Subject: Driverless vehicle and wheeled racks for our picking hall

Hello,

We supply spare parts from a two-storey hall. Pickers now push pallets about on wheeled racks, and we want this done by a low driverless vehicle that drives under a rack, lifts it and carries it to the picking bench. Please design the vehicle and the rack together. We need 200 sets a year.

A rack holds one 1,000 x 1,200 mm pallet of up to 500 kg. The load's centre may lie 120 mm off the middle and 700 mm above the floor. People must still be able to push a rack by hand. On a standing rack the pallet may sit no higher than 450 mm, or pickers cannot reach the top layer. Racks park in bays of 1,300 x 1,450 mm.

Carried racks need 30 mm of air under their wheels. The vehicle must turn with its rack in a 2.0 m aisle, and the rack must face the bench whichever way the vehicle arrives. We want 1.0 m/s empty and 0.8 m/s loaded on the level. There are door sills of 8 mm and ramps of 4 %. The upper floor allows 900 kg for vehicle, rack and load together.

Code labels, 40 mm square, are already stuck to the floor at every metre, and the vehicle must read them where it turns. Our charging stations give 48 V. A flat battery must be exchangeable with a rack still on top. The hall is dry, so IP20 will do. People walk among the vehicles, so EN ISO 3691-4 applies.

A vehicle with one rack should cost us no more than 25,000 euros. Our builder is a medium-sized machinery firm with cutting, bending, welding, machining and coating in house, and regular suppliers for castings, forgings, extrusions, plastics, rubber, gears, heat treatment and electronics.

Regards,
Head of logistics

---

**What the loads come to**

I allow 220 kg for the vehicle and 49 kg for the rack, so the loaded whole weighs 769 kg. A pallet 120 mm off centre moves the common centre by 500 × 120 / 769 = 78 mm. A stop at 1.0 m/s², with that centre about 540 mm up, acts like another 55 mm, and a 4 % ramp like 22 mm. The support must therefore reach more than 155 mm from the middle in the worst direction.

**Fitting a lift under a 450 mm pallet**

The rack is welded from 50 mm square tube on four casters, two fixed and two swivelling, so that it steers when pushed. Its underside stands at 335 mm and the pallet at 385 mm. The lowered deck is at 320 mm, which leaves 15 mm for driving in. A stroke of 65 mm uses up that gap and lifts the casters 50 mm. The foot of a 4 % ramp takes about 13 mm of this, so a stroke of 50 mm would leave only 22 mm of air there. Corner plates stand 50 mm above the tubes and leave 1,140 x 1,290 mm for the pallet.

The vehicle is 852 mm wide over its lower lip and passes between foot plates 985 mm apart. It is 1,280 mm long over the rubber safety edges.

**Six wheels on an uneven floor**

Two driven wheels stand on the deck's axis, so the vehicle turns about the rack's centre. Casters stand ahead and behind. With all six on a rigid frame, a driven wheel could hang free at an 8 mm sill. Sprung drive wheels press with a force set by the spring, but the weight runs from 220 to 769 kg.

I use levers instead. Each side has a rocker with a driven wheel at one end and a caster at the other. The front casters share a cross beam. The chassis rests on three pivots, two 180 mm behind the deck's axis and one 430 mm ahead. The driven wheels carry about 430/610 × 310/490 = 45 % of a centred weight, empty or loaded. The rockers swing 2.4° each way; the brow of a 4 % ramp, or 2.3°, asks 2.3° × 430/610 = 1.6°.

The arms are laser-cut from S355. I estimate that a front caster meeting a sill is pushed back with 2.8 kN. Beside the boss this bends the beam across its plate with 2.8 kN × 262 mm on a section 90 x 20 mm, which is 122 MPa. A 15 mm plate would see 217 MPa, which leaves little for repeated shocks beside a weld, so the beam is 20 mm thick. Sills push the rockers along their plates, so these are 15 mm thick. The driven wheels run 75 mm outside them and bend them too; that sum, and how many sills the beam's weld outlasts, must be worked out before release.

**Driving**

A 160 mm motor in line with the axle would reach into the chassis rail and the gear bay. The 750 W servo motors therefore lie lengthwise on 25:1 right-angle gearboxes. On the ramp, accelerating at 0.5 m/s², the vehicle needs 769 × (0.39 + 0.5) N plus about 110 N of rolling resistance. That is 40 N m a wheel, against 2.39 × 25 × 0.9 = 54 N m rated. At 3,000 rpm the 200 mm wheels run at 1.26 m/s. The controller limits this to 0.9 m/s when loaded.

**Lifting round an open centre**

The vehicle turns above a floor label, so the camera belongs on the turning axis. A single central screw would block it and would also have to hold 500 kg × 9.81 × 0.12 m = 589 N m of tilt. Four screws with a motor each would need three more motors and something to keep them level.

One 400 W motor instead turns a hollow 144-tooth gear that drives all four screws, 30:1 in all. The camera looks down through this gear and sees a circle of about 130 mm on the floor. The screws are Tr30x6. Their 4° lead angle holds the load without power. With 49 kg of moving deck the lift needs 598 × 9.81 = 5.9 kN. The motor gives 1.27 × 30 × 0.87 = 33 N m, which at 33 % screw efficiency is 11 kN. Two hardened posts in ball bushings take side loads and carry the end stops. Nuts and bushings hang low under the lift plate, so that screws and posts stay clear of the lowered deck.

**Keeping the rack's heading**

The vehicle could set the rack down, turn beneath it and lift again; it has nearly 40 mm to spare at the feet. At 10 mm/s that costs roughly thirteen seconds and leaves a rack standing in the aisle. I put a toothed slewing bearing between lift and deck. A loaded rack has about 549 × (1.15² + 1.30²)/12 = 138 kg m². Reaching the drive's full 0.9 rad/s in a second would take 124 N m; it is rated at 250 N m.

**Structure and covers at 200 a year**

Tubes are sawn, plates laser-cut, and the frame is welded from S235. The floor is 3 mm, with 8 mm plates let in only round the driven wheels and under the pivots. A floor of 8 mm throughout would add about 25 kg. The lift base is steel, 11 mm thick, with its gear centres bored in one set-up. Lift plate, deck, tray and end panels are aluminium to save mass. Screws and housings are turned C45, gears are hobbed with hardened teeth, and nuts are bronze. The wheels are turned aluminium with moulded polyurethane treads.

The price decides the shell. An injection mould of this size could cost 100,000 euros, or 500 euros a vehicle in the first year. I vacuum form ABS over one tool and use the same half at both ends. That asks for 2° of draft, rounded edges and a seam across the middle.

**Stopping, power and cables**

A safety scanner and a rubber edge guard each end, and each end has a stop button. A safety controller watches speed and direction and selects the scanners' fields. The motors brake the vehicle; their holding brakes follow at standstill.

The 48 V, 30 Ah pack slides on to a socket with floating contacts behind a door in the far end, below the rack. Charging contacts are in that end too. Motor cables reach rockers and lift in slack loops tied at the chassis. No cable crosses the turntable. Motors, reducers, bearings, casters, battery and all electronics but one circuit board are bought.

**Building and servicing**

The frame is welded, then its lift pads are milled and its dowel holes reamed. Rockers, beam, lift and electronics are built on the bench and put in as units. Panels, shell and deck follow, and the battery goes in last. For service the deck comes off first; this opens the shell's screws and the lift nuts' grease cups.

**Check against the brief**

- Load of 500 kg at the stated offset: met for tipping. The centre moves 155 mm and the nearest pivot line is 180 mm away, taking the vehicle's own centre on the deck's axis. The strength of rack, deck and lift under this load is still to be calculated.
- Pallet height: met, 385 mm.
- Pushing by hand: the rack steers, but the force that starts 549 kg on 75 mm casters isn't shown and must be measured.
- Air under the casters: met with a centred load, at 50 mm on a level floor and about 50 − 13 = 37 mm at the foot of a ramp. What an offset load takes of the 7 mm to spare there is to be tested.
- Parking bay: the rack fits, at 1,195 x 1,350 mm over its foot plates. Driving it in between other racks is missed, because the scanner's field for a lifted rack is 1,495 mm wide and reaches 700 mm ahead. Parking needs fields at creep speed that shrink with the room left, still to be worked out, and bays marked as a hazard zone, because racks stand only 105 mm apart there.
- Aisle: missed. The rack sweeps only 1.80 m, but in a turn the scanners' fields reach 250 mm further at both ends, so the vehicle needs 2.30 m or it stops itself. In aisles the turntable must hold the rack still while the vehicle turns beneath it; fields cut to its own 1.43 m sweep then take 1.93 m. Whether the 35 mm left on each side is enough is to be tested. Notched round the rack's wheels for every 7.5° of the turntable, each of the two kinds of turn takes 24 fields. The scanners hold 32 in all, so they and the safety controller must be types that switch more.
- Rack heading: the turntable is endless, but turning the rack takes 2.30 m. Whether the benches, or a place on the way to them, have that room is to be checked.
- Speed: met, 1.26 m/s empty and 0.9 m/s loaded.
- Sills and ramps: met for wheel contact, as a sill under both driven wheels tilts the rockers by 8/490, or 0.9°, and the chassis by 0.5° the other way, together 1.4° of the 2.4° allowed, and for torque on the ramp. The pull that takes both front casters over a sill from standstill is to be worked out; grip is to be tested. I estimate that the lighter driven wheel needs a friction of 0.5 in a level stop and more on a ramp, so ramps and sills are taken at 0.3 m/s. If that wheel slips, stops must be gentler and the scanners' fields longer; in aisles, which have no room for longer fields, turns must be slower instead.
- Total mass: met at the estimated 769 kg; the first vehicle must be weighed.
- Floor labels: met for the field of view, 130 mm across for a 40 mm label.
- 48 V charging: met for the nominal voltage; whether contacts and charging voltage match the stations is to be tested.
- Battery exchange under a rack: met with the rack square to the vehicle, by four screws and two handles. At a slant a rack leg can stand in the pack's way. At 10 % charge the controller therefore ends the turn in hand, squares the vehicle to the rack and starts no other turn until the pack is exchanged or charged. That charge is 144 Wh, and a turn of 5 s takes under 3 Wh even with three motors at their rated 1.9 kW.
- IP20 and EN ISO 3691-4: to be tested. The standard is missed as long as the flanks are unguarded, so their scanners must come first.
- Price: not costed; parts and hours must be added up against the 25,000 euros before release. The single forming tool, cut and folded parts, and one motor for four screws serve it.

Two hazards stay open. The flanks are not scanned, so no corner may exceed 0.3 m/s in a turn, and a speaker warns. Docking relies on the safety edge at 0.1 m/s; its force on a foot must be measured, and the stations marked as hazard zones. In a turn a corner can still crush someone, so each flank needs a safety scanner, with room and price to be worked out.

The model does not show these yet, and all of them hold up its release: flank scanners, fields and the means to switch them, stops.

design.py (build123d, millimetres) builds the pieces and their assembly, and ends with product, the parts list, where each made piece names the folder of its shop programs. Its other words: bodies: what moves as one, the first standing still; joins: how the copies of a body hold; joints: a tree, each at 0 in the pose drawn; stops: copies that meet at the end of a range; couples: gears, screws, belts and cables; rolls: how it runs on the floor; cables: drawn only; order: each copy with the way it comes from, and how far; show: about six seconds of the product at work; along: threaded on before the wire is fixed; carries: the load of its use; yearly: how many are made in a year; spec: the ratings, loads, sizes and flows of such a product; drives: what moves each axis; tools: tool points with their payload. Part 1 of 4:

FILE: design.py
"""Latent lifting AGV for 500 kg with its caster rack. The screen end faces -y; the lift is raised."""

import math

from build123d import *


SIDES = (-1, 1)
UP, DOWN, LEFT, RIGHT, FORE, AFT = (0, 0, 1), (0, 0, -1), (-1, 0, 0), (1, 0, 0), (0, -1, 0), (0, 1, 0)
ON_FLOOR, HANGING = (Align.CENTER, Align.CENTER, Align.MIN), (Align.CENTER, Align.CENTER, Align.MAX)
PITCH = {3: 0.5, 4: 0.7, 5: 0.8, 6: 1.0, 8: 1.25, 10: 1.5}
CLEAR = {3: 3.4, 4: 4.5, 5: 5.5, 6: 6.6, 8: 9, 10: 11}
SINK = {6: 13.6, 8: 18}  # countersinks for ISO 10642
KEYS = {14: (5, 2.3), 17: (5, 2.3), 19: (6, 2.8), 20: (6, 2.8)}  # DIN 6885, by the shaft: width, and depth in the hub
THIN, SHEET, BEND_R = 2, 3, 3
CLINCH = {3: (4.2, 6.3, 1.5), 4: (5.4, 7.9, 2), 5: (6.4, 8.7, 2)}  # clinch nuts: shank, body, height
SLACK_D = 7  # under flanged M5 screws, where holes lie across bends or welds
CLINCH_D, RIVET_NUT = CLINCH[4][0], {5: (7, 9, 12), 6: (9, 11, 15)}  # M4 clinch nut's shank; countersunk rivet nuts: body, head, length


def corners(x, y):
    return [(sx * x, sy * y) for sy in SIDES for sx in SIDES]


def polar(radius, angle):
    return (radius * math.cos(math.radians(angle)), radius * math.sin(math.radians(angle)))


def bolt_circle(d, count, start=0):
    return [polar(d / 2, start + 360 * k / count) for k in range(count)]


def facing(point, way, x_dir=None):
    return Plane(origin=point, x_dir=x_dir, z_dir=way).location


# ---------------------------------------------------------------- shell and end panels
SHELL_W, SHELL_L, SHELL_R, SHELL_T = 845, 1206, 90, 4
SHELL_BOTTOM, LIP_TOP, WAIST, SHOULDER, SHELL_TOP = 72, 86, 94, 258, 288
LIP_OUT, CHAMFER, CREASE_R, DRAFT, SEAM = 3, 42, 10, 2, 1
LEAN = math.tan(math.radians(DRAFT))
WINDOW_W, WINDOW_Y, WINDOW_R = 526, 440, 8
TRIM_W, TRIM_H, TRIM_L = 14, 10, 508  # under the lip of both flanks
SHELL_SCREW_YS, SIDE_SCREW_Y, SIDE_SCREW_Z, SIDE_MOUNT = (50, 170, 370), 300, 115, (15, 25)
SERVICE_Y, SERVICE_D, GLAND_HOLE_D = 380, 40, 12.5  # a plugged hole over the safety controller's sockets; the far half, being the same piece, has it too
ANTENNA_AT = (225, -520)  # on the far panel, outside the circle that the deck sweeps
PANEL_W, PANEL_FOOT_W, PANEL_FOOT_Y, PANEL_FLARE_Z, PANEL_TOP_Y, PANEL_TAB_Y, PANEL_TAB_W = 550, 592, 565, 110, 425, 350, 30
PANEL_T, PANEL_GAP, PANEL_R, PANEL_SCREW = 3, 0.6, 5, (286, 578)
SLOT_TOP = 93
RECESS_W, RECESS_Z, RECESS_LAND = 168, 172, 7  # the recess stops this far short of the top bend
SCREEN_W, SCREEN_H, SCREEN_CUT, SCREEN_LIT, SCREEN_DEPTH, SCREEN_SCREWS, SCREEN_LED_AT = 138, 86, (122, 76), (100, 60), 28, corners(65, 30), (-61, 12)
BUTTON_Z, LIT_BUTTON_X, DARK_BUTTON_X, BUTTON_D = 123, 177, 223, 19
STOP_X, STOP_Z, STOP_D = 200, 207, 22
SOCKET_CUT, SOCKET_SCREWS = (34, 20), [(-25, 0), (25, 0)]
LAMP_Z, SCANNER_SCREW_X, SCANNER_SCREW_Z = 118, 59, 120
SCANNER_W, SCANNER_H, SCANNER_BODY_H, SCANNER_THREAD, SCANNER_GAP = 80, 86, 44, 11, 4  # one at each end, head down, scanning 73 above the floor
SCANNER_Y, SCANNER_Z, SCANNER_SCREWS, SCANNER_EAR_W, SCANNER_EAR_Z = -540, 133, corners(28, 28), 24, 108
SCANNER_BACK = SCANNER_Y + SCANNER_W / 2 + SCANNER_GAP
CONTACT_Z, CONTACT_X, CONTACT_BLOCK, CONTACT_SCREWS = 116, 130, (76, 38), [(-31, 0), (31, 0)]  # far panel
FAR_STOP_X, FUSE_Z, BREAKER, BREAKER_CUT, BREAKER_SCREWS = 225, 140, (19, 64, 47), (17, 37), [(0, -26), (0, 26)]  # far panel
DOORWAY_W, DOORWAY_Z, DOOR_W, DOOR_Z, DOOR_LAND, DOOR_SCREWS = 340, 145, 390, 137, 3, [(x, z) for z in (160, 240) for x in (-183, 183)]  # the battery's door in the far panel
BUMPER_T, BUMPER_H, BUMPER_END, BUMPER_SCREW_X, BUMPER_SCREW_Y, BUMPER_SCREW_Z, BUMPER_LEAD_Y, BUMPER_LEAD_Z = 3, 28, 450, 273, 484, 46, 466, 42
EDGE_DEPTH, EDGE_H, EDGE_WRAP = 30, 15, 50  # the rubber stands 20 ahead of the stop button

# ---------------------------------------------------------------- chassis
# The base plate is a thin floor under the tube frame. Three thick plates are let into it, flush on top, and take the pivots' seats and the drive buffers.
GROUND_GAP, BASE_T, BASE_W, BASE_L, BASE_R = 25, 3, 775, 1204, 105
SEAT_PLATE_T, SEAT_PLATE_R, SEAT_PLATE_PLAY = 8, 10, 0.2
DRIVE_PLATE_X, DRIVE_PLATE_Y, DRIVE_PLATE_L, BEAM_PLATE = 180, 55, 440, (160, 185)
BASE_TOP = GROUND_GAP + SEAT_PLATE_T
BASE_Z = BASE_TOP - BASE_T
WHEEL_NOTCH_X, WHEEL_NOTCH_L, CASTER_HOLE_D = 334, 176, 144
WELL_D, WELL_BORE, WELL_H = 102, 96, 21
SKIRT_T, SKIRT_TOP, SKIRT_END, SKIRT_EAR_W, SKIRT_EAR_TOP, GROMMET_D = 5, 68, 115, 60, 130, 10
RAIL_W, RAIL_H, TUBE_WALL, TUBE_R, RAIL_X, RAIL_L = 30, 40, 3, 4, 205, 1010
RAIL_TOP = BASE_TOP + RAIL_H
BAY_Y = 245
CROSS_YS, CROSS_L = (-490, -345, -BAY_Y, BAY_Y), 2 * RAIL_X - RAIL_W
OUTRIGGER_X, OUTRIGGER_Y, OUTRIGGER_L = RAIL_X + RAIL_W / 2, 390, 140
POST_W, POST_WALL, POST_X, POST_Y, TOP_RAIL_L = 25, 2, 260, 330, 990
TOP_RAIL_Z = SHELL_TOP - SHELL_T - PANEL_T - POST_W / 2
POST_H = TOP_RAIL_Z - POST_W / 2 - BASE_TOP
PAD_L, PAD_T, PAD_Y, PAD_EAR_Y = 60, 15, 225, 242
FENCE_H, FENCE_TOP = 24, RAIL_TOP + PAD_T - 4
TROUGH_L, TROUGH_W, TROUGH_Z, TROUGH_BACK, TROUGH_LIP, TROUGH_SCREW_Z = 690, 64, 220, 35, 17, 246
GUARD_X, GUARD_W, GUARD_Y, GUARD_TOP, GUARD_SCREW_Y, GUARD_FOOT_Y, GUARD_AHEAD = 365, 42, 118, 217, 131, 140, 8  # set forward of the bearing seats
SLOT_WALL_Y, SLOT_WALL_TOP = 495, 100
SPEAKER_AT, SPEAKER_FLANGE_T, SPEAKER_SCREWS, SPEAKER_HOLES = (-105, 430), 9, corners(26, 26), [(0, 0), *bolt_circle(42, 8)]  # it sounds down through the base plate

# ---------------------------------------------------------------- running gear
WHEEL_D, WHEEL_W, WHEEL_X, HUB_D, HUB_WEB, HUB_PILOT = 200, 50, 340, 185, 14, 40
WHEEL_SCREWS = bolt_circle(63, 6)
AXLE_Z = WHEEL_D / 2
ROCKER_X, PIVOT_Y, REAR_CASTER_Y, BEAM_Y, ARM_T, BEAM_T = 290, 180, 490, -430, 15, 20
ROCKER_SWING, BEAM_SWING = 2.4, 1.5  # until the buffers touch: enough for a sill of 10 under any wheel and for the brow of a 3 degree slope, while the safety edges stay off the floor
# Each pin is pressed into a welded boss and rocks in two plain bushes, which slide on it: the seats find their dowels freely.
PIN_D, PIN_GRIP, PIN_PLAY, END_PLAY, COLLAR_D = 25, 0.04, 0.04, 0.3, 36
PIVOT_BUSH_D, PIVOT_BUSH_L, PIVOT_FLANGE_D, PIVOT_FLANGE_T, PIVOT_BUSH_GRIP = 28, 16.5, 35, 1.5, 0.04  # wrapped flanged bush to ISO 3547, in an H7 bore
BOSS_D, BOSS_SHOULDER_D, BOSS_L, BOSS_NOSE, BOSS_GAP, BOSS_SHIFT = 44, 50, 54, 2, 0.3, 10  # a rocker's boss stands out toward its wheel
SEAT_SPAN, SEAT_T, SEAT_W, SEAT_FOOT, SEAT_FOOT_T, SEAT_SCREW_X, SEAT_LEAD_IN = 80, 19, 56, 92, 12, 37, 1
BEAM_SEAT_FOOT, BEAM_SEAT_FOOT_T, BEAM_SEAT_SCREW_XS, BEAM_SEAT_SCREW_Z = 128, 27, (SEAT_SCREW_X, 55), 8  # a sill pushes the cross beam along its pin, so its seats have four screws, nearer the thrust face
SEAT_HOLES, BEAM_SEAT_HOLES = [(side * SEAT_SCREW_X, SEAT_T / 2) for side in SIDES], [(side * x, BEAM_SEAT_SCREW_Z) for side in SIDES for x in BEAM_SEAT_SCREW_XS]
SEAT_GRIP = 0.02  # seats of ball bearings are N7
SEAT_DOWEL_D, SEAT_DOWEL_L, SEAT_DOWEL_DEPTH, DOWEL_PLAY = 8, 16, 10, 0.05
BUFFER_D, BUFFER_H, DRIVE_BUFFER_H, BUFFER_Y = 30, 10, 8, -19  # each can give 4 before metal meets
GEARBOX_W, GEARBOX_H, GEARBOX_NECK, GEARBOX_PLATE_T, TRAVEL_RATIO = 90, 100, 92, 10, 25
GEARBOX_SCREWS, GEARBOX_DOWELS, DOWEL_SLIP_D = corners(32, 30), [(-32, 0), (32, 0)], 6 + DOWEL_PLAY
CASTER_PLATE, CASTER_PLATE_T, CASTER_FLANGE_T, CASTER_SCREWS = (105, 110), 8, 4, corners(41, 41)
CASTER_H, CASTER_WHEEL_D, CASTER_TRAIL, CASTER_AXLE_D = 105, 75, 22, 12
ARM_SEAT = CASTER_H + CASTER_PLATE_T - AXLE_Z
GEARBOX_SEAT = GEARBOX_H / 2 + GEARBOX_PLATE_T
ROCKER_NOSE, ROCKER_TAIL = -PIVOT_Y - 35, REAR_CASTER_Y - PIVOT_Y + 45
ROCKER_PAD, ARM_BELLY, ARM_BACK, ARM_R = OUTRIGGER_Y - PIVOT_Y, -40, 42, 6
BEAM_BELLY, BEAM_BACK, BEAM_NECK, BEAM_END, BEAM_R = -42, 48, 227, 332, 10


def over_buffer(lever, swing):
    """The height, from its pivot, of an arm's underside that meets a buffer at that distance after that swing."""
    return (lever + BUFFER_D / 2 - 0.5) * math.sin(math.radians(swing)) + (RAIL_TOP + BUFFER_H - AXLE_Z) * math.cos(math.radians(swing))


ROCKER_SOLE, BEAM_SOLE = over_buffer(ROCKER_PAD, ROCKER_SWING), over_buffer(RAIL_X, BEAM_SWING)
ROCKER_OUTLINE = [(ROCKER_NOSE, GEARBOX_SEAT), (ROCKER_NOSE + 87, GEARBOX_SEAT), (-40, ARM_BELLY), (25, ARM_BELLY), (55, ROCKER_SOLE), (ROCKER_PAD + 22, ROCKER_SOLE), (ROCKER_PAD + 40, ARM_SEAT), (ROCKER_TAIL, ARM_SEAT), (ROCKER_TAIL, 34),
                  (ROCKER_PAD + 40, ARM_BACK), (-20, ARM_BACK), (ROCKER_NOSE + 100, 98), (ROCKER_NOSE + 20, 98), (ROCKER_NOSE, 80)]
BEAM_OUTLINE = [(28, BEAM_BELLY), (180, BEAM_SOLE), (BEAM_NECK, BEAM_SOLE), (BEAM_NECK, ARM_SEAT), (BEAM_END, ARM_SEAT), (BEAM_END, 34), (260, BEAM_BACK)]
# servo flanges to the usual 80 and 60 frames: side, pilot, bolt circle, screw, shaft, shaft length, length with brake and encoder
SERVO_750, SERVO_400 = (80, 70, 90, 6, 19, 35, 160), (60, 50, 70, 5, 14, 30, 150)
SERVO_FLANGE_T, SERVO_PLUG_H = 10, 14

# ---------------------------------------------------------------- lift and turntable
STROKE, OVERRUN = 65, 2
LIFT_BASE_Z, LIFT_BASE_T, LIFT_BASE_W, LIFT_BASE_L = RAIL_TOP + PAD_T, 11, 440, 452
LIFT_BASE_TOP = LIFT_BASE_Z + LIFT_BASE_T
MODULE, IDLER_TEETH, GEAR_TEETH, PINION_TEETH, GEAR_Z, GEAR_W = 2, 144, 60, 20, 61, 16
SCREW_R, LIFT_PINION_Y = MODULE * (IDLER_TEETH + GEAR_TEETH) / 2, MODULE * (IDLER_TEETH + PINION_TEETH) / 2
SCREW_ANGLES = (52.5, 127.5, 232.5, 307.5)
SCREW_SPOTS = [Pos(*polar(SCREW_R, a)) * Rot(0, 0, a + 180 + 180 / GEAR_TEETH) for a in SCREW_ANGLES]
SCREW_D, LEAD, THREAD_DEPTH, THREAD_ANGLE, THREAD_TIP = 30, 6, 3.5, 30, 2.0  # Tr30x6 to ISO 2904
THREAD_Z, SCREW_TOP, GEAR_BORE, KEY_L, KEY_DEPTH, KEY_Z, KEY_GRIP = 192, 297, 17, 20, 3, 75, 0.02  # the keyseat is P9
KEY_W = KEYS[GEAR_BORE][0]
SCREW_BEARING, THRUST_BEARING, IDLER_BEARING = (20, 42, 12), (20, 35, 10), (90, 125, 18)  # 6004, 51104, 6918
SEAL, SEAL_Z = (30, 42, 7), 125  # lip seal to DIN 3760, over the thrust bearing
HOUSING_D, HOUSING_FLANGE_D, FLANGE_T, HOUSING_SCREWS, THRUST_Z = 52, 82, 8, bolt_circle(68, 4, 45), 113
SCREW_BEARING_Z, END_FLOAT = LIFT_BASE_Z + 1, 0.3
WASHER_D, WASHER_T = 37, 6
IDLER_HUB_D, IDLER_HUB_BORE, IDLER_FLANGE_D, IDLER_BEARING_Z, IDLER_SCREWS = 100, 76, 128, 60, bolt_circle(115, 4, 45)
NUT_D, NUT_FLANGE_D, NUT_FLANGE_T, NUT_L, NUT_SPIGOT, NUT_FLOAT, NUT_FLOOR, NUT_CUP_D = 46, 72, 12, 73, 6, 0.2, -29, 36
# Each nut has twelve threads and the plate four slots of 30 degrees over it, so that the nut is screwed fast at whatever angle it meets the plate.
NUT_CIRCLE, NUT_THREADS = 59, 12
NUT_SCREWS, NUT_SLOT = bolt_circle(NUT_CIRCLE, 4, 45), 360 / NUT_THREADS
GUIDES, GUIDE_D, GUIDE_FOOT_D, GUIDE_SPIGOT_D, GUIDE_THREAD, STOP_THREAD = [(180, 75), (-180, -75)], 25, 36, 24, (10, 22), (8, 20)
BUSH_D, BUSH_L, BUSH_PILOT, BUSH_FLANGE, BUSH_SCREWS = 40, 59, 8, 48, bolt_circle(51, 4, 45)  # LMKP25
CARRIER_D, CARRIER_H, CARRIER_SPIGOT, CARRIER_FLOOR, STOP_WASHER_D, STOP_WASHER_T = 62, 44, 6, -32, 33, 8
LIFT_Z, LIFT_T, LIFT_W, LIFT_L, LIFT_R, LIFT_HOLE_D = 324, 14, 482, 408, 10, 150
LIFT_TOP, BUSH_Z = LIFT_Z + LIFT_T, LIFT_Z - CARRIER_H
GUIDE_STOP_Z, GUIDE_TOP = BUSH_Z + BUSH_PILOT - BUSH_L - STROKE - OVERRUN, LIFT_Z + CARRIER_FLOOR + OVERRUN
# The lift's skirt stays in the shell's hatch over the whole stroke, with a gap too narrow for a finger.
LIFT_SKIRT_Z, LIFT_SKIRT_H, LIFT_SKIRT_R, LIFT_SKIRT_GAP, LIFT_SKIRT_SCREW_XS, LIFT_SKIRT_THREAD = 276, 94, 4, 5, (40, 200), (4, 8)
HATCH_W, HATCH_L, HATCH_R = LIFT_W + 2 * (THIN + LIFT_SKIRT_GAP), LIFT_L + 2 * (THIN + LIFT_SKIRT_GAP), LIFT_SKIRT_R + THIN + LIFT_SKIRT_GAP
# right-angle planetary reducers to the usual 60 and 80 frames: body, pilot, bolt circle, screw, shaft, length of the planetary stages
LIFT_FRAME, TURN_FRAME = (60, 40, 52, 5, 14, 40), (80, 60, 70, 6, 20, 70)
REDUCER_HEAD, REDUCER_NECK, REDUCER_SHAFT_L, REDUCER_THREAD = 60, 66, 40, 16
LIFT_RATIO, TURN_RATIO, LIFT_MOTOR_ANGLE = 10, 50, 55  # the lift's motor lies askew, 44 clear of the battery
PINION_HUB_WALL, PINION_Z, PINION_W, PINION_WASHER = 8, 4, 20, (24, 3)
PINION_TOP = REDUCER_SHAFT_L + 1
RING_MODULE, RING_TEETH, RING_H, RING_STEP, RING_SPLIT, RING_BORE = 2.5, 140, 30, 5, 290, 228
BACKLASH = {MODULE: 0.15, RING_MODULE: 0.08}  # off each wheel's teeth
RING_SCREWS, RING_DOWELS, RING_DOWEL_D, DECK_SCREWS, RING_SINK = bolt_circle(256, 8, 22.5), bolt_circle(256, 2, 90), 8, bolt_circle(318, 8), 9
RING_DOWEL_L, RING_DOWEL_SEAT, RING_DOWEL_SLOT = 24, 8.03, 10  # both dowels are pressed into the ring; a bore (8 F8) in the plate places one, and a slot in line with it only clocks the other
TURN_PINION_X = RING_MODULE * (RING_TEETH + PINION_TEETH) / 2
BRIDGE_X, BRIDGE_W, BRIDGE_Z, BRIDGE_SCREWS, CAMERA_EAR = 72, 100, 156, corners(89, 30), 39
SWITCH_X, SWITCH_Y, SWITCH_Z, SWITCH_L, SWITCH_GAP, SWITCH_SCREWS = -175, 30, 165, 55, 2, [(-186, 52), (-164, 52)]
FLAG_Y, FLAG_SCREWS, ZERO_Y = 13, [(-206, -8), (-186, -8)], -95

# ---------------------------------------------------------------- deck and rack
DECK_W, DECK_L, DECK_R, DECK_T, DECK_HOLE_D, DECK_ANGLE = 710, 950, 160, 10, 100, 2.5
DECK_Z = LIFT_TOP + RING_STEP + RING_H
MAT_T, MAT_MARGIN, MAT_HOLE_D = 2, 10, 465
RACK_Z = DECK_Z + DECK_T + MAT_T
RACK_TUBE, RACK_WALL, RACK_TUBE_R, RACK_X, RACK_Y, RACK_ROW = 50, 2.5, 5, 545, 620, 365
CORNER_W, CORNER_T, CORNER_UP, CORNER_DOWN, CORNER_CUT, CORNER_NICK = 125, 5, 50, 33, 28, (4, 20)
LEG_L, RACK_CASTER_H, RACK_WHEEL_W, RACK_FORK_W = 217, 110, 48, 72
FOOT_Z = RACK_Z - LEG_L - CASTER_PLATE_T

# ---------------------------------------------------------------- electrics
TRAY_W, TRAY_Z, TRAY_FRONT, TRAY_BACK, TRAY_LEG_W, TRAY_WALL_W, TRAY_R = 484, 162, -510, -267, 360, 560, 4
TRAY_TOP = TRAY_Z + SHEET
TRAY_SCREW_X, TRAY_FOOT_Y = 150, -526
TIE_BAR_X, TIE_BAR_Y, TIE_BAR_W, TIE_BAR_H, TIE_BAR_EAR = 50, -281, 18, 59, 63
DRIVER, DRIVER_XS, DRIVER_Y, DRIVER_EAR = (70, 96, 32), (-188, -88, 88, 188), -342, 42
SAFETY, SAFETY_AT, SAFETY_EAR = (96, 68, 44), (0, -355), 56  # its ears lie fore and aft
CONTROLLER, CONTROLLER_AT, CONTROLLER_EAR = (136, 84, 44), (-152, -456), 75
TERMINAL, TERMINAL_AT, TERMINAL_EAR = (60, 60, 30), (-14, -456), 37
BOARD, BOARD_R, BOARD_T, BOARD_AT, BOARD_STANDOFF = (186, 96), 3, 1.6, (140, -455), 12
STANDOFF_D = 4.2  # M3 clinch standoff
BOARD_SCREWS = [(x, y) for y in (-28, 28) for x in (-88, 0, 88)]
BOARD_Z = TRAY_Z + BOARD_STANDOFF
BATTERY, BATTERY_Y, BATTERY_Z = (330, 200, 125), 457, 147  # it lies on a shelf over the far scanner and slides out through the door
BATTERY_FRONT, BATTERY_BACK = BATTERY_Y - BATTERY[1] / 2, BATTERY_Y + BATTERY[1] / 2
HANDLE_X, HANDLE_L, HANDLE_H, HANDLE_W, HANDLE_T = 80, 100, 26, 16, 6
DOOR_PAD = (280, 30, 8)  # the handles squeeze it by a third
SHELF_X, SHELF_FRONT, SHELF_TONGUE, SHELF_SCREW_YS, SHELF_WINDOW, SHELF_WINDOW_Y = 186, 342, (170, 44), (380, 480), (200, 80), 425
STOP_GAP, STOP_W, STOP_T, STOP_ARM, STOP_LEAD_IN = 0.5, 10, 8, 26, (4, 20)
PACK_SOCKET, PACK_SOCKET_EAR, PACK_NOSE, PACK_NOSE_Z = (130, 34, 36), 72, (100, 12, 20), 20
PACK_SOCKET_AT, PACK_PIN_D, PACK_PIN_L, PACK_PIN_X = (52, BATTERY_FRONT - PACK_SOCKET[1] / 2), 8, 26, 13
CONVERTER, CONVERTER_AT, CONVERTER_EAR = (100, 70, 34), (-15, 330), 57
CONTACTOR, CONTACTOR_AT, CONTACTOR_EAR = (44, 44, 62), (86, 290), 29


# ================================================================ sketches that several pieces share

def turned(points):
    """Half section (radius, z) of a round piece."""
    with BuildSketch(Plane.XZ) as half:
        Polygon(*points, align=None)
    return half.sketch


def beside(points, distance):
    """The open polyline moved that far to its left."""
    ways = [(Vector(b) - Vector(a)).normalized() for a, b in zip(points, points[1:])]
    normals = [Vector(-w.Y, w.X) for w in (ways[0], *ways, ways[-1])]
    return [Vector(p) + (a + b) * (distance / (1 + a.dot(b))) for p, a, b in zip(points, normals, normals[1:])]


def folded(points, thickness, radius, plane):
    """Section of a bent sheet from its centre line and inner bend radius."""
    with BuildSketch(plane) as section:
        left, right = beside(points, thickness / 2), beside(points, -thickness / 2)
        Polygon(*[(p.X, p.Y) for p in left + right[::-1]], align=None)
        for k in range(1, len(points) - 1):
            turns_left = (left[k] - left[k - 1]).cross(left[k + 1] - left[k]).Z > 0
            for point, inner in ((left[k], turns_left), (right[k], not turns_left)):
                fillet(section.vertices().sort_by_distance(point)[0], radius if inner else radius + thickness)
    return section.sketch


def tube_section(width, height, wall, radius, plane):
    with BuildSketch(plane) as section:
        RectangleRounded(width, height, radius)
        RectangleRounded(width - 2 * wall, height - 2 * wall, radius - wall, mode=Mode.SUBTRACT)
    return section.sketch


def gear_outline(module, teeth, z):
    """Involute teeth, 20 degrees, one of them on +x."""
    pitch_r, pressure = module * teeth / 2, math.radians(20)
    base_r, tip_r, root_r = pitch_r * math.cos(pressure), pitch_r + module, pitch_r - 1.25 * module
    involute = lambda r: math.tan(a := math.acos(min(base_r / r, 1))) - a
    half = lambda r: math.degrees((math.pi * module / 2 - BACKLASH[module]) / (2 * pitch_r) + involute(pitch_r) - involute(r))
    form_r = max(base_r + 0.1 * module, pitch_r - module)
    radii, step = (form_r, (form_r + tip_r) / 2, tip_r), 360 / teeth
    foot = half(form_r) + math.degrees(0.15 * module / root_r)
    edges = []
    for angle in (k * step for k in range(teeth)):
        rising, falling = ([polar(r, angle + side * half(r)) for r in radii] for side in SIDES)
        edges += [Edge.make_line(polar(root_r, angle - foot), rising[0]), Edge.make_three_point_arc(*rising), Edge.make_line(rising[2], falling[2]), Edge.make_three_point_arc(*falling[::-1]),
                  Edge.make_line(falling[0], polar(root_r, angle + foot)), Edge.make_line(polar(root_r, angle + foot), polar(root_r, angle + step - foot))]
    return Pos(0, 0, z) * Face(Wire(edges))


def hexagon(across, z):
    with BuildSketch(Plane.XY.offset(z)) as section:
        RegularPolygon(across / 2, 6, major_radius=False)
    return section.sketch


def thread_turn(points):
    """One turn of a right-handed thread groove from its section (radius, z)."""
    z = sum(p[1] for p in points) / len(points)
    with BuildPart() as groove:
        sweep(turned(points), Edge.make_helix(LEAD, LEAD, SCREW_D / 2, center=(0, 0, z)), is_frenet=True)
    return groove.part


# ================================================================ shell

def shell_section(inset, bottom):
    """The shell's outline from its corner axis outward, that far inside the outer face."""
    shoulder = SHELL_R - (SHOULDER - WAIST) * LEAN
    with BuildSketch() as section:
        Polygon((SHELL_R + LIP_OUT + LIP_TOP * LEAN, 0), (SHELL_R + LIP_OUT, LIP_TOP), (SHELL_R, WAIST), (shoulder, SHOULDER), (shoulder - CHAMFER, SHELL_TOP), (-20, SHELL_TOP), (-20, 0), align=None)
        fillet([v for v in section.vertices() if v.X > 0 and v.Y > 0], CREASE_R)
        if inset:
            offset(amount=-inset)
        with Locations((0, bottom)):
            Rectangle(2 * SHELL_R, SHELL_TOP, align=(Align.MIN, Align.MIN), mode=Mode.INTERSECT)
    return section.sketch


def shell_body(inset, bottom, end):
    """The solid that the front half of the shell encloses, from its nose to y = end."""
    x, y = SHELL_W / 2 - SHELL_R, SHELL_R - SHELL_L / 2
    section = shell_section(inset, bottom)
    with BuildPart() as body:
        nose = Plane((x, y, 0), FORE, LEFT) * section
        extrude(Plane((x, y, 0), RIGHT, FORE) * section, end - y, dir=AFT)
        extrude(nose, x, dir=LEFT)
        revolve(nose, Axis((x, y, 0), UP), 90)
        with Locations((0, y, bottom)):
            Box(x, end - y, SHELL_TOP - inset - bottom, align=Align.MIN)
        mirror(about=Plane.YZ)
    return body.part


SHELL_HOLES = [(side * POST_X, -y) for y in SHELL_SCREW_YS for side in SIDES]


def make_shell_half():
    with BuildPart() as shell:
        add(shell_body(0, SHELL_BOTTOM, -SEAM / 2))
        add(shell_body(SHELL_T, SHELL_BOTTOM - 10, 10), mode=Mode.SUBTRACT)
        with BuildSketch():
            with Locations((0, -WINDOW_Y)):
                RectangleRounded(WINDOW_W, 200, WINDOW_R, align=(Align.CENTER, Align.MAX))
            RectangleRounded(HATCH_W, HATCH_L, HATCH_R)
            with Locations(*SHELL_HOLES):
                Circle(SLACK_D / 2)
            with Locations((0, -SERVICE_Y)):
                Circle(SERVICE_D / 2)
        extrude(amount=SHELL_TOP, mode=Mode.SUBTRACT)
        with BuildSketch(Plane.YZ), Locations((-SIDE_SCREW_Y, SIDE_SCREW_Z)):
            Circle(SLACK_D / 2)
        extrude(amount=SHELL_W, both=True, mode=Mode.SUBTRACT)
    return shell.part


def make_rail_strip():
    """Solid spacer between top rail and shell, as thick as the panels' tabs."""
    with BuildPart() as strip:
        with BuildSketch():
            Rectangle(POST_W - 2 * TUBE_R + 2, 2 * PANEL_TAB_Y - 4)
            with Locations(*[(0, side * y) for y in SHELL_SCREW_YS[:-1] for side in SIDES]):
                Circle(SLACK_D / 2, mode=Mode.SUBTRACT)
        extrude(amount=PANEL_T)
    return strip.part


# ================================================================ end panels

def panel_line(depth):
    """(y, z) of the panel's foot bend, shoulder and top bend, that far under its outer face."""
    nose = lambda z: -SHELL_L / 2 + (z - WAIST) * LEAN
    line = beside([(nose(0), 0), (nose(SHOULDER), SHOULDER), (nose(SHOULDER) + CHAMFER, SHELL_TOP)], -(SHELL_T + PANEL_GAP + depth))
    at_height = lambda a, b, z: (a.X + (b.X - a.X) * (z - a.Y) / (b.Y - a.Y), z)
    return [at_height(line[0], line[1], BASE_TOP + depth), (line[1].X, line[1].Y), at_height(line[1], line[2], SHELL_TOP - SHELL_T - depth)]


def on_panel(x, z):
    """A place on the front panel's outer face, its z pointing out."""
    y = panel_line(0)[0][0] + (z - BASE_TOP) * LEAN
    return facing((x, y, z), (0, -1, LEAN), RIGHT)


FAR_END = Rot(0, 0, 180)
PANEL_SHOULDER, PANEL_BROW = (Vector(0, y, z) for y, z in panel_line(0)[1:])
UP_SLOPE = (PANEL_BROW - PANEL_SHOULDER).normalized()
RECESS_EDGE = PANEL_BROW - UP_SLOPE * RECESS_LAND
RECESS_FOOT, RECESS_HEAD = Vector(0, on_panel(0, RECESS_Z).position.Y, RECESS_Z + 0.7), RECESS_EDGE - UP_SLOPE * 1.2
RECESS_OUTLINE = [(p.Y, p.Z) for p in (Vector(0, RECESS_FOOT.Y + 5, RECESS_Z), RECESS_EDGE + UP_SLOPE.cross(Vector(RIGHT)) * 8, RECESS_EDGE)]
RECESS_L = (RECESS_HEAD - RECESS_FOOT).length
ON_SCREEN = facing((RECESS_FOOT + RECESS_HEAD) / 2, Vector(RIGHT).cross(RECESS_HEAD - RECESS_FOOT), RIGHT)
BUTTON_XS = (-DARK_BUTTON_X, -LIT_BUTTON_X, LIT_BUTTON_X, DARK_BUTTON_X)
ON_SOCKET, ON_STOP, ON_FAR_STOP, ON_BREAKER, ON_FUSE = on_panel(-STOP_X, STOP_Z), on_panel(STOP_X, STOP_Z), on_panel(FAR_STOP_X, STOP_Z), on_panel(-FAR_STOP_X, STOP_Z), on_panel(-FAR_STOP_X, FUSE_Z)
ON_CONTACTS, ON_DOOR_SCREWS = [on_panel(side * CONTACT_X, CONTACT_Z) for side in SIDES], [on_panel(x, z) for x, z in DOOR_SCREWS]
PANEL_NUTS = [*[contact * Pos(*point) for contact in ON_CONTACTS for point in CONTACT_SCREWS], *ON_DOOR_SCREWS]
SCANNER_EARS = [on_panel(side * SCANNER_SCREW_X, SCANNER_SCREW_Z) for side in SIDES]
ON_ANTENNA = Pos(*ANTENNA_AT, SHELL_TOP - SHELL_T)


def panel_blank():
    with BuildPart() as panel:
        extrude(folded([(-PANEL_FOOT_Y, BASE_TOP + PANEL_T / 2), *panel_line(PANEL_T / 2), (-PANEL_TAB_Y, SHELL_TOP - SHELL_T - PANEL_T / 2)], PANEL_T, PANEL_R, Plane.YZ), PANEL_FOOT_W / 2, both=True)
        with Locations(*[(side * (PANEL_W / 2 + 50), -SHELL_L / 2, PANEL_FLARE_Z) for side in SIDES]):
            Box(100, SHELL_L, SHELL_TOP, align=ON_FLOOR, mode=Mode.SUBTRACT)
        with BuildSketch():
            with Locations((0, -PANEL_TOP_Y)):
                RectangleRounded(PANEL_W - 2 * PANEL_TAB_W, 200, 10, align=(Align.CENTER, Align.MIN))
            with Locations(*SHELL_HOLES[-2:], *[(side * PANEL_SCREW[0], -PANEL_SCREW[1]) for side in SIDES]):
                Circle(SLACK_D / 2)
        extrude(amount=SHELL_TOP, mode=Mode.SUBTRACT)
        with Locations(on_panel(0, SLOT_TOP)):
            Box(WINDOW_W, 100, 120, align=(Align.CENTER, Align.MAX, Align.CENTER), mode=Mode.SUBTRACT)
        with Locations(*SCANNER_EARS):
            Cylinder(CLEAR[4] / 2, 10, mode=Mode.SUBTRACT)
    return panel.part


def make_front_panel():
    with BuildPart() as panel:
        add(panel_blank())
        with Locations(ON_STOP):
            Cylinder((STOP_D + 0.5) / 2, 10, mode=Mode.SUBTRACT)
        with BuildSketch(Plane.YZ):
            Polygon(*RECESS_OUTLINE, (-SHELL_L / 2, SHELL_TOP), (-SHELL_L / 2, RECESS_Z), align=None)
        extrude(amount=RECESS_W / 2, both=True, mode=Mode.SUBTRACT)
        with Locations(*[on_panel(x, BUTTON_Z) for x in BUTTON_XS]):
            Cylinder((BUTTON_D + 0.4) / 2, 10, mode=Mode.SUBTRACT)
        with Locations(on_panel(0, LAMP_Z)):
            Cylinder(GLAND_HOLE_D / 2, 10, mode=Mode.SUBTRACT)
        with Locations(ON_SOCKET):
            Box(*SOCKET_CUT, 10, mode=Mode.SUBTRACT)
            with Locations(*SOCKET_SCREWS):
                Cylinder(CLINCH[3][0] / 2, 10, mode=Mode.SUBTRACT)
    return panel.part


def make_rear_panel():
    with BuildPart() as panel:
        add(panel_blank())
        with BuildSketch(Plane.YZ):
            Polygon((RECESS_OUTLINE[0][0], DOORWAY_Z), *RECESS_OUTLINE[1:], (-SHELL_L / 2, SHELL_TOP), (-SHELL_L / 2, DOORWAY_Z), align=None)
        extrude(amount=DOORWAY_W / 2, both=True, mode=Mode.SUBTRACT)
        with Locations(ON_FAR_STOP):
            Cylinder((STOP_D + 0.5) / 2, 10, mode=Mode.SUBTRACT)
        with Locations(ON_BREAKER):
            Box(*BREAKER_CUT, 10, mode=Mode.SUBTRACT)
            with Locations(*BREAKER_SCREWS):
                Cylinder(CLEAR[3] / 2, 10, mode=Mode.SUBTRACT)
        with Locations(*ON_CONTACTS):
            Cylinder(20 / 2, 10, mode=Mode.SUBTRACT)
        with Locations(*PANEL_NUTS):
            Cylinder(CLINCH_D / 2, 10, mode=Mode.SUBTRACT)
        with Locations(ON_ANTENNA, ON_FUSE):
            Cylinder(GLAND_HOLE_D / 2, 10, mode=Mode.SUBTRACT)
    return panel.part


def make_battery_door():
    """Lies on the far panel, over its shoulder, and carries no wiring."""
    foot = (on_panel(0, DOOR_Z) * Pos(0, 0, THIN / 2)).position
    head = PANEL_BROW - UP_SLOPE * DOOR_LAND - UP_SLOPE.cross(Vector(RIGHT)) * (THIN / 2)
    with BuildPart() as door:
        extrude(folded([(foot.Y, foot.Z), panel_line(-THIN / 2)[1], (head.Y, head.Z)], THIN, PANEL_R + PANEL_T, Plane.YZ), DOOR_W / 2, both=True)
        fillet(door.edges().filter_by(lambda edge: abs(edge.length - THIN) < 0.01), 5)
        with Locations(*ON_DOOR_SCREWS):
            Cylinder(CLEAR[5] / 2, 10, mode=Mode.SUBTRACT)
    return door.part


def make_door_pad():
    """Presses on the pack's handles and keeps it home in its socket."""
    with BuildPart() as pad:
        with BuildSketch():
            RectangleRounded(*DOOR_PAD[:2], 5)
        extrude(amount=DOOR_PAD[2])
    return pad.part


def make_screen_plate():
    with BuildPart() as plate:
        with BuildSketch():
            Rectangle(RECESS_W - 2 * THIN, RECESS_L)
            RectangleRounded(*SCREEN_CUT, 2, mode=Mode.SUBTRACT)
            with Locations(*SCREEN_SCREWS):
                Circle(CLEAR[3] / 2, mode=Mode.SUBTRACT)
        extrude(amount=-THIN)
    return plate.part


def make_screen_cheek():
    shoulder = (PANEL_SHOULDER.Y, PANEL_SHOULDER.Z)
    with BuildPart() as cheek:
        with BuildSketch(Plane.YZ) as outline:
            Polygon(*RECESS_OUTLINE, shoulder, (RECESS_FOOT.Y, RECESS_Z), align=None)
            fillet(outline.vertices().sort_by_distance(shoulder)[0], PANEL_R + PANEL_T)
        extrude(amount=THIN / 2, both=True)
    return cheek.part


def make_scanner_bracket():
    ear = [(on_panel(0, z) * Pos(0, 0, -PANEL_T - SHEET / 2)).position for z in (SCANNER_EAR_Z, SCANNER_Z + SHEET / 2)]
    z = SCANNER_Z + SHEET / 2
    with BuildPart() as bracket:
        extrude(folded([(ear[0].Y, ear[0].Z), (ear[1].Y + (z - ear[1].Z) * LEAN, z), (SCANNER_Y + SCANNER_W / 2, z)], SHEET, BEND_R, Plane.YZ), SCANNER_SCREW_X + SCANNER_EAR_W / 2, both=True)
        with Locations((0, SCANNER_Y - SCANNER_W / 2 - 2, SCANNER_Z)):
            Box(2 * SCANNER_SCREW_X - SCANNER_EAR_W, 100, 100, align=(Align.CENTER, Align.MAX, Align.CENTER), mode=Mode.SUBTRACT)
        with Locations(*[(side * (SCANNER_W / 2 + 25), SCANNER_Y, SCANNER_Z) for side in SIDES]):
            Box(50, SCANNER_W, 20, align=(Align.CENTER, Align.MIN, Align.CENTER), mode=Mode.SUBTRACT)
        with Locations((0, SCANNER_Y, SCANNER_Z)), Locations(*SCANNER_SCREWS):
            Cylinder(CLEAR[5] / 2, 10, mode=Mode.SUBTRACT)
        with Locations(*SCANNER_EARS):
            Cylinder(CLINCH_D / 2, 14, mode=Mode.SUBTRACT)
    return bracket.part


# ================================================================ chassis

CASTERS = [(side * ROCKER_X, y) for y in (BEAM_Y, REAR_CASTER_Y) for side in SIDES]
# pivots: z along the pin
PIVOTS = [facing((side * ROCKER_X, PIVOT_Y, AXLE_Z), RIGHT, AFT) for side in SIDES] + [facing((0, BEAM_Y, AXLE_Z), FORE, RIGHT)]
# the middle of each pair of seats: z toward the pin's collar
BOSSES = [pivot * Rot(0, turn, 0) * Pos(0, 0, BOSS_SHIFT + (t - ARM_T) / 2) for pivot, turn, t in zip(PIVOTS, (180, 0, 180), (ARM_T, ARM_T, BEAM_T))]
SEAT_FACE = (SEAT_SPAN - SEAT_T) / 2
SEATS = [boss * Rot(0, turn, 0) * Pos(0, 0, SEAT_FACE) for boss in BOSSES for turn in (0, 180)]
ROCKER_SEATS, BEAM_SEATS = SEATS[:4], SEATS[4:]
under_seats = lambda seats, holes: [(p.X, p.Y) for p in ((seat * Pos(x, 0, z)).position for seat in seats for x, z in holes)]
SEAT_SCREWS, BEAM_SEAT_SCREWS = under_seats(ROCKER_SEATS, SEAT_HOLES), under_seats(BEAM_SEATS, BEAM_SEAT_HOLES)
SEAT_DOWELS = under_seats(SEATS, [(0, SEAT_T / 2)])  # they set the direction of each pivot, and with it the wheels' toe
GUARD_SCREWS, PANEL_SCREWS = [(x, y - GUARD_AHEAD) for x, y in corners(GUARD_X, GUARD_SCREW_Y)], corners(*PANEL_SCREW)
ears = lambda at, ear: [(at[0] + side * ear, at[1]) for side in SIDES]
FLOOR_UNIT_SCREWS = [*ears(CONVERTER_AT, CONVERTER_EAR), *ears(CONTACTOR_AT, CONTACTOR_EAR)]
SPEAKER_THREADS = [(SPEAKER_AT[0] + x, SPEAKER_AT[1] + y) for x, y in SPEAKER_SCREWS]
BASE_NUTS = {5: [*PANEL_SCREWS, *ears((0, TRAY_FOOT_Y), TRAY_SCREW_X)], 4: [*FLOOR_UNIT_SCREWS, *SPEAKER_THREADS]}
DRIVE_BUFFERS, BEAM_PLATE_Y = ears((0, BUFFER_Y), ROCKER_X), BOSSES[2].position.Y
on_right = lambda points: [(x, y) for x, y in points if x > DRIVE_PLATE_X]
DRIVE_PLATE_THREADS, DRIVE_PLATE_DOWELS = {8: on_right(SEAT_SCREWS), 6: on_right(DRIVE_BUFFERS), 5: on_right(GUARD_SCREWS)}, on_right(SEAT_DOWELS)
BEAM_PLATE_THREADS, BEAM_PLATE_DOWELS = {8: BEAM_SEAT_SCREWS}, SEAT_DOWELS[-2:]


def make_base_plate():
    with BuildPart() as plate:
        with BuildSketch() as outline:
            RectangleRounded(BASE_W, BASE_L, BASE_R)
            with Locations(*ears((0, DRIVE_PLATE_Y), BASE_W / 2)):
                RectangleRounded(BASE_W - 2 * (DRIVE_PLATE_X - SEAT_PLATE_PLAY), DRIVE_PLATE_L + 2 * SEAT_PLATE_PLAY, SEAT_PLATE_R, mode=Mode.SUBTRACT)
            with Locations((0, BEAM_PLATE_Y)):
                RectangleRounded(*[size + 2 * SEAT_PLATE_PLAY for size in BEAM_PLATE], SEAT_PLATE_R, mode=Mode.SUBTRACT)
            with Locations(*CASTERS):
                Circle(CASTER_HOLE_D / 2, mode=Mode.SUBTRACT)
            Circle(WELL_BORE / 2, mode=Mode.SUBTRACT)
            with Locations(SPEAKER_AT), Locations(*SPEAKER_HOLES):
                Circle(9 / 2, mode=Mode.SUBTRACT)
            for size, points in BASE_NUTS.items():
                with Locations(*points):
                    Circle(CLINCH[size][0] / 2, mode=Mode.SUBTRACT)
        extrude(amount=BASE_T)
    return plate.part


def seat_plate(outline, threads, dowels):
    with BuildPart() as plate:
        with BuildSketch():
            add(outline)
            for d, points in (*threads.items(), (SEAT_DOWEL_D, dowels)):
                with Locations(*points):
                    Circle(d / 2, mode=Mode.SUBTRACT)
        extrude(amount=SEAT_PLATE_T / 2, both=True)
    return plate.part


def make_drive_plate():
    """Reaches from under the rail out to the skirts, round the wheel. Turned over, it serves the left side."""
    with BuildSketch() as outline:
        with Locations((DRIVE_PLATE_X, DRIVE_PLATE_Y)):
            Rectangle(BASE_W / 2 - DRIVE_PLATE_X, DRIVE_PLATE_L, align=(Align.MIN, Align.CENTER))
        fillet(outline.vertices().group_by(Axis.X)[0], SEAT_PLATE_R)
        with Locations((WHEEL_NOTCH_X + 50, 0)):
            RectangleRounded(100, WHEEL_NOTCH_L, 10, mode=Mode.SUBTRACT)
    return seat_plate(outline.sketch, DRIVE_PLATE_THREADS, DRIVE_PLATE_DOWELS)


def make_beam_plate():
    """Bridges the two cross tubes under the cross beam's pivot."""
    with BuildSketch() as outline, Locations((0, BEAM_PLATE_Y)):
        RectangleRounded(*BEAM_PLATE, SEAT_PLATE_R)
    return seat_plate(outline.sketch, BEAM_PLATE_THREADS, BEAM_PLATE_DOWELS)


def make_camera_well():
    """Reaches up round the idler's hub and closes the gear bay. The sealed floor camera looks down it, and is wiped through it."""
    with BuildPart() as well:
        with BuildSketch():
            Circle(WELL_D / 2)
            Circle(WELL_BORE / 2, mode=Mode.SUBTRACT)
        extrude(amount=WELL_H)
    return well.part


BUMPER_SCREWS = [*[facing((x, -BASE_L / 2 - SKIRT_T, BUMPER_SCREW_Z), FORE) for x in (-BUMPER_SCREW_X, 0, BUMPER_SCREW_X)],
                 *[facing((side * (BASE_W / 2 + SKIRT_T), -BUMPER_SCREW_Y, BUMPER_SCREW_Z), (side, 0, 0)) for side in SIDES]]
SKIRT_EARS = [facing((side * (BASE_W / 2 + SKIRT_T), -SIDE_SCREW_Y, SIDE_SCREW_Z), (side, 0, 0)) for side in SIDES]
BUMPER_LEAD = facing((BASE_W / 2 + SKIRT_T, -BUMPER_LEAD_Y, BUMPER_LEAD_Z), LEFT)


def round_the_nose(out, end):
    x, y = BASE_W / 2 + out, BASE_L / 2 + out
    return [(-x, -end), (-x, -y), (x, -y), (x, -end)]


def make_skirt():
    with BuildPart() as skirt:
        extrude(folded(round_the_nose(SKIRT_T / 2, SKIRT_END), SKIRT_T, BASE_R, Plane.XY.offset(GROUND_GAP)), SKIRT_TOP - GROUND_GAP, dir=UP)
        with Locations(*[(side * (BASE_W + SKIRT_T) / 2, -SIDE_SCREW_Y, SKIRT_EAR_TOP) for side in SIDES]):
            Box(SKIRT_T, SKIRT_EAR_W, SKIRT_EAR_TOP - SKIRT_TOP, align=HANGING)
        fillet(skirt.edges().filter_by(Axis.X).group_by(Axis.Z)[-1], 10)
        with Locations((0, -BASE_L / 2, GROUND_GAP + BUMPER_H)):
            Box(WINDOW_W, 20, 50, align=ON_FLOOR, mode=Mode.SUBTRACT)
        with Locations(*BUMPER_SCREWS, *SKIRT_EARS):
            Cylinder(5 / 2, 3 * SKIRT_T, mode=Mode.SUBTRACT)
        with Locations(BUMPER_LEAD):
            Cylinder(GROMMET_D / 2, 3 * SKIRT_T, mode=Mode.SUBTRACT)
    return skirt.part


def rivet_nut_hole(size):
    """Countersunk, through one wall of a tube from z = 0 down."""
    body, head, _ = RIVET_NUT[size]
    with BuildPart() as hole:
        revolve(turned([(0, 0), (head / 2, 0), (body / 2, (body - head) / 2), (body / 2, -2 * TUBE_WALL), (0, -2 * TUBE_WALL)]), Axis.Z)
    return hole.part


RAIL_NUTS = {6: [BEAM_Y], 5: SHELF_SCREW_YS}


def frame_tube(length, nuts=None):
    """Chassis tube along x, with holes for rivet nuts in its top wall."""
    with BuildPart() as tube:
        extrude(tube_section(RAIL_W, RAIL_H, TUBE_WALL, TUBE_R, Plane.YZ), length / 2, both=True)
        for size, xs in (nuts or {}).items():
            with Locations(*[(x, 0, RAIL_H / 2) for x in xs]):
                add(rivet_nut_hole(size), mode=Mode.SUBTRACT)
    return tube.part


CROSS_NUTS, OUTRIGGER_NUTS = {5: [-TRAY_SCREW_X, TRAY_SCREW_X]}, {6: [ROCKER_X - OUTRIGGER_X - OUTRIGGER_L / 2]}


def make_rail():
    return frame_tube(RAIL_L, RAIL_NUTS)


def make_cross_tube():
    return frame_tube(CROSS_L)

def make_tray_tube():
    return frame_tube(CROSS_L, CROSS_NUTS)


def make_outrigger():
    return frame_tube(OUTRIGGER_L, OUTRIGGER_NUTS)


def make_post():
    with BuildPart() as post:
        extrude(tube_section(POST_W, POST_W, POST_WALL, TUBE_R, Plane.XY), POST_H)
        with Locations(facing((POST_W / 2, 0, TROUGH_SCREW_Z - BASE_TOP), RIGHT)):
            add(rivet_nut_hole(5), mode=Mode.SUBTRACT)
    return post.part


ACCESS_HOLES, ACCESS_D = [(PIVOT_Y + side * SEAT_SCREW_X, 0) for side in SIDES], 14  # over the inner bearing seats' screws


def make_top_rail():
    with BuildPart() as rail:
        extrude(tube_section(POST_W, POST_W, POST_WALL, TUBE_R, Plane.YZ), TOP_RAIL_L / 2, both=True)
        with Locations(*[(side * y, 0, POST_W / 2) for y in SHELL_SCREW_YS for side in SIDES]):
            add(rivet_nut_hole(5), mode=Mode.SUBTRACT)
        with Locations(*ACCESS_HOLES):
            Hole(ACCESS_D / 2)
    return rail.part


def make_lift_pad():
    with BuildPart() as pad:
        with BuildSketch():
            Rectangle(RAIL_W, PAD_L)
            Circle(10 / 2, mode=Mode.SUBTRACT)
        extrude(amount=PAD_T)
    return pad.part


def make_gear_fence():
    """Four of them close the gap between the chassis tubes and the lift base round the gears."""
    with BuildPart() as fence:
        with BuildSketch():
            RectangleRounded(CROSS_L, FENCE_H, 3)
        extrude(amount=THIN)
    return fence.part


def make_slot_wall():
    """Closes the far scanner's slot between the shelf's legs."""
    with BuildPart() as wall:
        with BuildSketch():
            RectangleRounded(2 * (SHELF_X - SHEET), SLOT_WALL_TOP - BASE_TOP, 3)
        extrude(amount=SHEET)
    return wall.part


def make_cable_trough():
    t = THIN / 2
    with BuildPart() as trough:
        extrude(folded([(t, TROUGH_BACK), (t, t), (TROUGH_W - t, t), (TROUGH_W - t, TROUGH_LIP)], THIN, THIN, Plane.XZ), TROUGH_L / 2, both=True)
        with Locations(*[facing((0, side * POST_Y, TROUGH_SCREW_Z - TROUGH_Z), RIGHT) for side in SIDES]):
            Cylinder(SLACK_D / 2, 10, mode=Mode.SUBTRACT)
        with BuildSketch(), Locations((TROUGH_W / 2, 0)), GridLocations(TROUGH_W - 24, 140, 2, 5):
            SlotOverall(10, 4, rotation=90)  # for cable ties
        extrude(amount=THIN, mode=Mode.SUBTRACT)
    return trough.part


def hat(wall, foot, height, thickness):
    """Centre line of a hat section standing on 0: walls at +-wall, feet out to +-foot, its underside that high."""
    t = thickness / 2
    return [(-foot, t), (-wall, t), (-wall, height + t), (wall, height + t), (wall, t), (foot, t)]


def make_wheel_guard():
    with BuildPart() as guard:
        extrude(folded(hat(GUARD_Y, GUARD_FOOT_Y, GUARD_TOP - BASE_TOP, THIN), THIN, THIN, Plane.YZ), GUARD_W / 2, both=True)
        with Locations((0, -GUARD_SCREW_Y), (0, GUARD_SCREW_Y)):
            Cylinder(SLACK_D / 2, 10, mode=Mode.SUBTRACT)
    return guard.part


DRIVER_SCREWS = [p for x in DRIVER_XS for p in ears((x, DRIVER_Y), DRIVER_EAR)]
TRAY_UNIT_SCREWS = [*DRIVER_SCREWS, *[(SAFETY_AT[0], SAFETY_AT[1] + side * SAFETY_EAR) for side in SIDES], *ears(CONTROLLER_AT, CONTROLLER_EAR), *ears(TERMINAL_AT, TERMINAL_EAR), *ears((0, TIE_BAR_Y), TIE_BAR_EAR)]
BOARD_POSTS = [(BOARD_AT[0] + x, BOARD_AT[1] + y) for x, y in BOARD_SCREWS]
TRAY_SCREWS = [(x, y, z + SHEET) for y, z in ((TRAY_FOOT_Y, BASE_TOP), (-BAY_Y, RAIL_TOP)) for x in (-TRAY_SCREW_X, TRAY_SCREW_X)]


def make_tray():
    """Carries the electronics over the cross beam; its front wall closes the scanner slot and is notched round the scanner."""
    t = SHEET / 2
    line = [(TRAY_FOOT_Y - 12, BASE_TOP + t), (TRAY_FRONT, BASE_TOP + t), (TRAY_FRONT, TRAY_Z + t), (TRAY_BACK, TRAY_Z + t), (TRAY_BACK, RAIL_TOP + t), (12 - BAY_Y, RAIL_TOP + t)]
    with BuildPart() as tray:
        extrude(folded(line, SHEET, TRAY_R, Plane.YZ), TRAY_WALL_W / 2, both=True)
        with Locations(*[(side * (TRAY_W / 2 + 50), 0, TRAY_Z - 20) for side in SIDES]):
            Box(100, SHELL_L, 100, align=ON_FLOOR, mode=Mode.SUBTRACT)
        with Locations(*[(side * (TRAY_LEG_W / 2 + 50), TRAY_BACK - 10, 0) for side in SIDES]):
            Box(100, 100, SHELL_TOP, align=(Align.CENTER, Align.MIN, Align.MIN), mode=Mode.SUBTRACT)
        with Locations((0, SCANNER_BACK, BASE_TOP + SHEET + 2 * TRAY_R)):
            Box(SCANNER_W + 2 * SCANNER_GAP, 50, SHELL_TOP, align=(Align.CENTER, Align.MAX, Align.MIN), mode=Mode.SUBTRACT)
        with Locations(*TRAY_SCREWS):
            Cylinder(SLACK_D / 2, 10, mode=Mode.SUBTRACT)
        with BuildSketch(Plane.XY.offset(TRAY_Z)):
            with Locations(*TRAY_UNIT_SCREWS):
                Circle(CLINCH_D / 2)
            with Locations(*BOARD_POSTS):
                Circle(STANDOFF_D / 2)
        extrude(amount=SHEET, mode=Mode.SUBTRACT)
    return tray.part


def make_tie_bar():
    """The loops that follow the lift are tied to it, so that no plug takes their pull."""
    with BuildPart() as bar:
        extrude(folded(hat(TIE_BAR_X, TIE_BAR_EAR + 9, TIE_BAR_H, SHEET), SHEET, BEND_R, Plane.XZ), TIE_BAR_W / 2, both=True)
        with Locations(*ears((0, 0), TIE_BAR_EAR)):
            Cylinder(CLEAR[4] / 2, 10, mode=Mode.SUBTRACT)
    return bar.part


SHELF_SCREWS, SHELF_H = [(side * RAIL_X, y) for y in SHELF_SCREW_YS for side in SIDES], BATTERY_Z - SHEET - RAIL_TOP
PACK_SOCKET_SCREWS = ears(PACK_SOCKET_AT, PACK_SOCKET_EAR)


def make_battery_shelf():
    """Stands on the rails. The far scanner comes down through its notch, and cables leave by the windows in its legs."""
    with BuildPart() as shelf:
        extrude(folded(hat(SHELF_X, RAIL_X + 12, SHELF_H, SHEET), SHEET, BEND_R, Plane.XZ.offset(-SHELF_FRONT)), BATTERY_BACK - SHELF_FRONT, dir=AFT)
        with BuildSketch(Plane.XY.offset(SHELF_H)), Locations(PACK_SOCKET_AT):
            RectangleRounded(*SHELF_TONGUE, 6)
        extrude(amount=SHEET)
        with BuildSketch(Plane.XY.offset(SHELF_H)):
            with Locations((0, -SCANNER_BACK)):
                RectangleRounded(2 * (SCANNER_SCREW_X + SCANNER_GAP) + SCANNER_EAR_W, 100, 6, align=(Align.CENTER, Align.MIN))
            with Locations((0, SHELF_WINDOW_Y)):
                RectangleRounded(*SHELF_WINDOW, 10)
            with Locations(*PACK_SOCKET_SCREWS):
                Circle(CLINCH_D / 2)
        extrude(amount=SHEET, mode=Mode.SUBTRACT)
        with BuildSketch(Plane.YZ), Locations((SHELF_WINDOW_Y, SHELF_H / 2)):
            SlotOverall(120, 34)
        extrude(amount=RAIL_X, both=True, mode=Mode.SUBTRACT)
        with Locations(*SHELF_SCREWS):
            Cylinder(SLACK_D / 2, 10, mode=Mode.SUBTRACT)
    return shelf.part


def make_battery_stop():
    """Leads the pack in along one flank and stops it at its socket."""
    x, y = BATTERY[0] / 2 + STOP_GAP, BATTERY[1] / 2
    with BuildPart() as stop:
        with BuildSketch() as outline:
            Polygon((x - STOP_ARM, -y - STOP_W), (x + STOP_W, -y - STOP_W), (x + STOP_W, y), (x + STOP_LEAD_IN[0], y), (x, y - STOP_LEAD_IN[1]), (x, -y), (x - STOP_ARM, -y), align=None)
            fillet(outline.vertices(), 2)
        extrude(amount=STOP_T / 2, both=True)
    return stop.part


def make_safety_board():
    with BuildPart() as board:
        with BuildSketch():
            RectangleRounded(*BOARD, BOARD_R)
            with Locations(*BOARD_SCREWS):
                Circle(3.2 / 2, mode=Mode.SUBTRACT)
        extrude(amount=BOARD_T)
    return board.part


# ================================================================ running gear

def arm(outline, thickness, radius):
    with BuildPart() as plate:
        with BuildSketch() as shape:
            Polygon(*outline, align=None)
            fillet(shape.vertices(), radius)
            Circle(BOSS_D / 2, mode=Mode.SUBTRACT)
        extrude(amount=thickness / 2, both=True)
    return plate.part


def make_rocker():
    return arm(ROCKER_OUTLINE, ARM_T, ARM_R)


def make_cross_beam():
    """Thicker than a rocker, because a sill bends it across its plate."""
    return arm(BEAM_OUTLINE + [(-x, z) for x, z in BEAM_OUTLINE[::-1]], BEAM_T, BEAM_R)


def make_gearbox_plate():
    with BuildPart() as plate:
        with BuildSketch():
            RectangleRounded(GEARBOX_W, GEARBOX_W, 6)
            with Locations(*GEARBOX_SCREWS):
                Circle(CLEAR[10] / 2, mode=Mode.SUBTRACT)
            with Locations(*GEARBOX_DOWELS):
                Circle(DOWEL_SLIP_D / 2, mode=Mode.SUBTRACT)
        extrude(amount=GEARBOX_PLATE_T)
    return plate.part


def make_caster_plate():
    with BuildPart() as plate:
        with BuildSketch():
            RectangleRounded(*CASTER_PLATE, 8)
            with Locations(*CASTER_SCREWS):
                Circle(8 / 2, mode=Mode.SUBTRACT)
        extrude(amount=CASTER_PLATE_T)
    return plate.part


SEAT_H = AXLE_Z - BASE_TOP
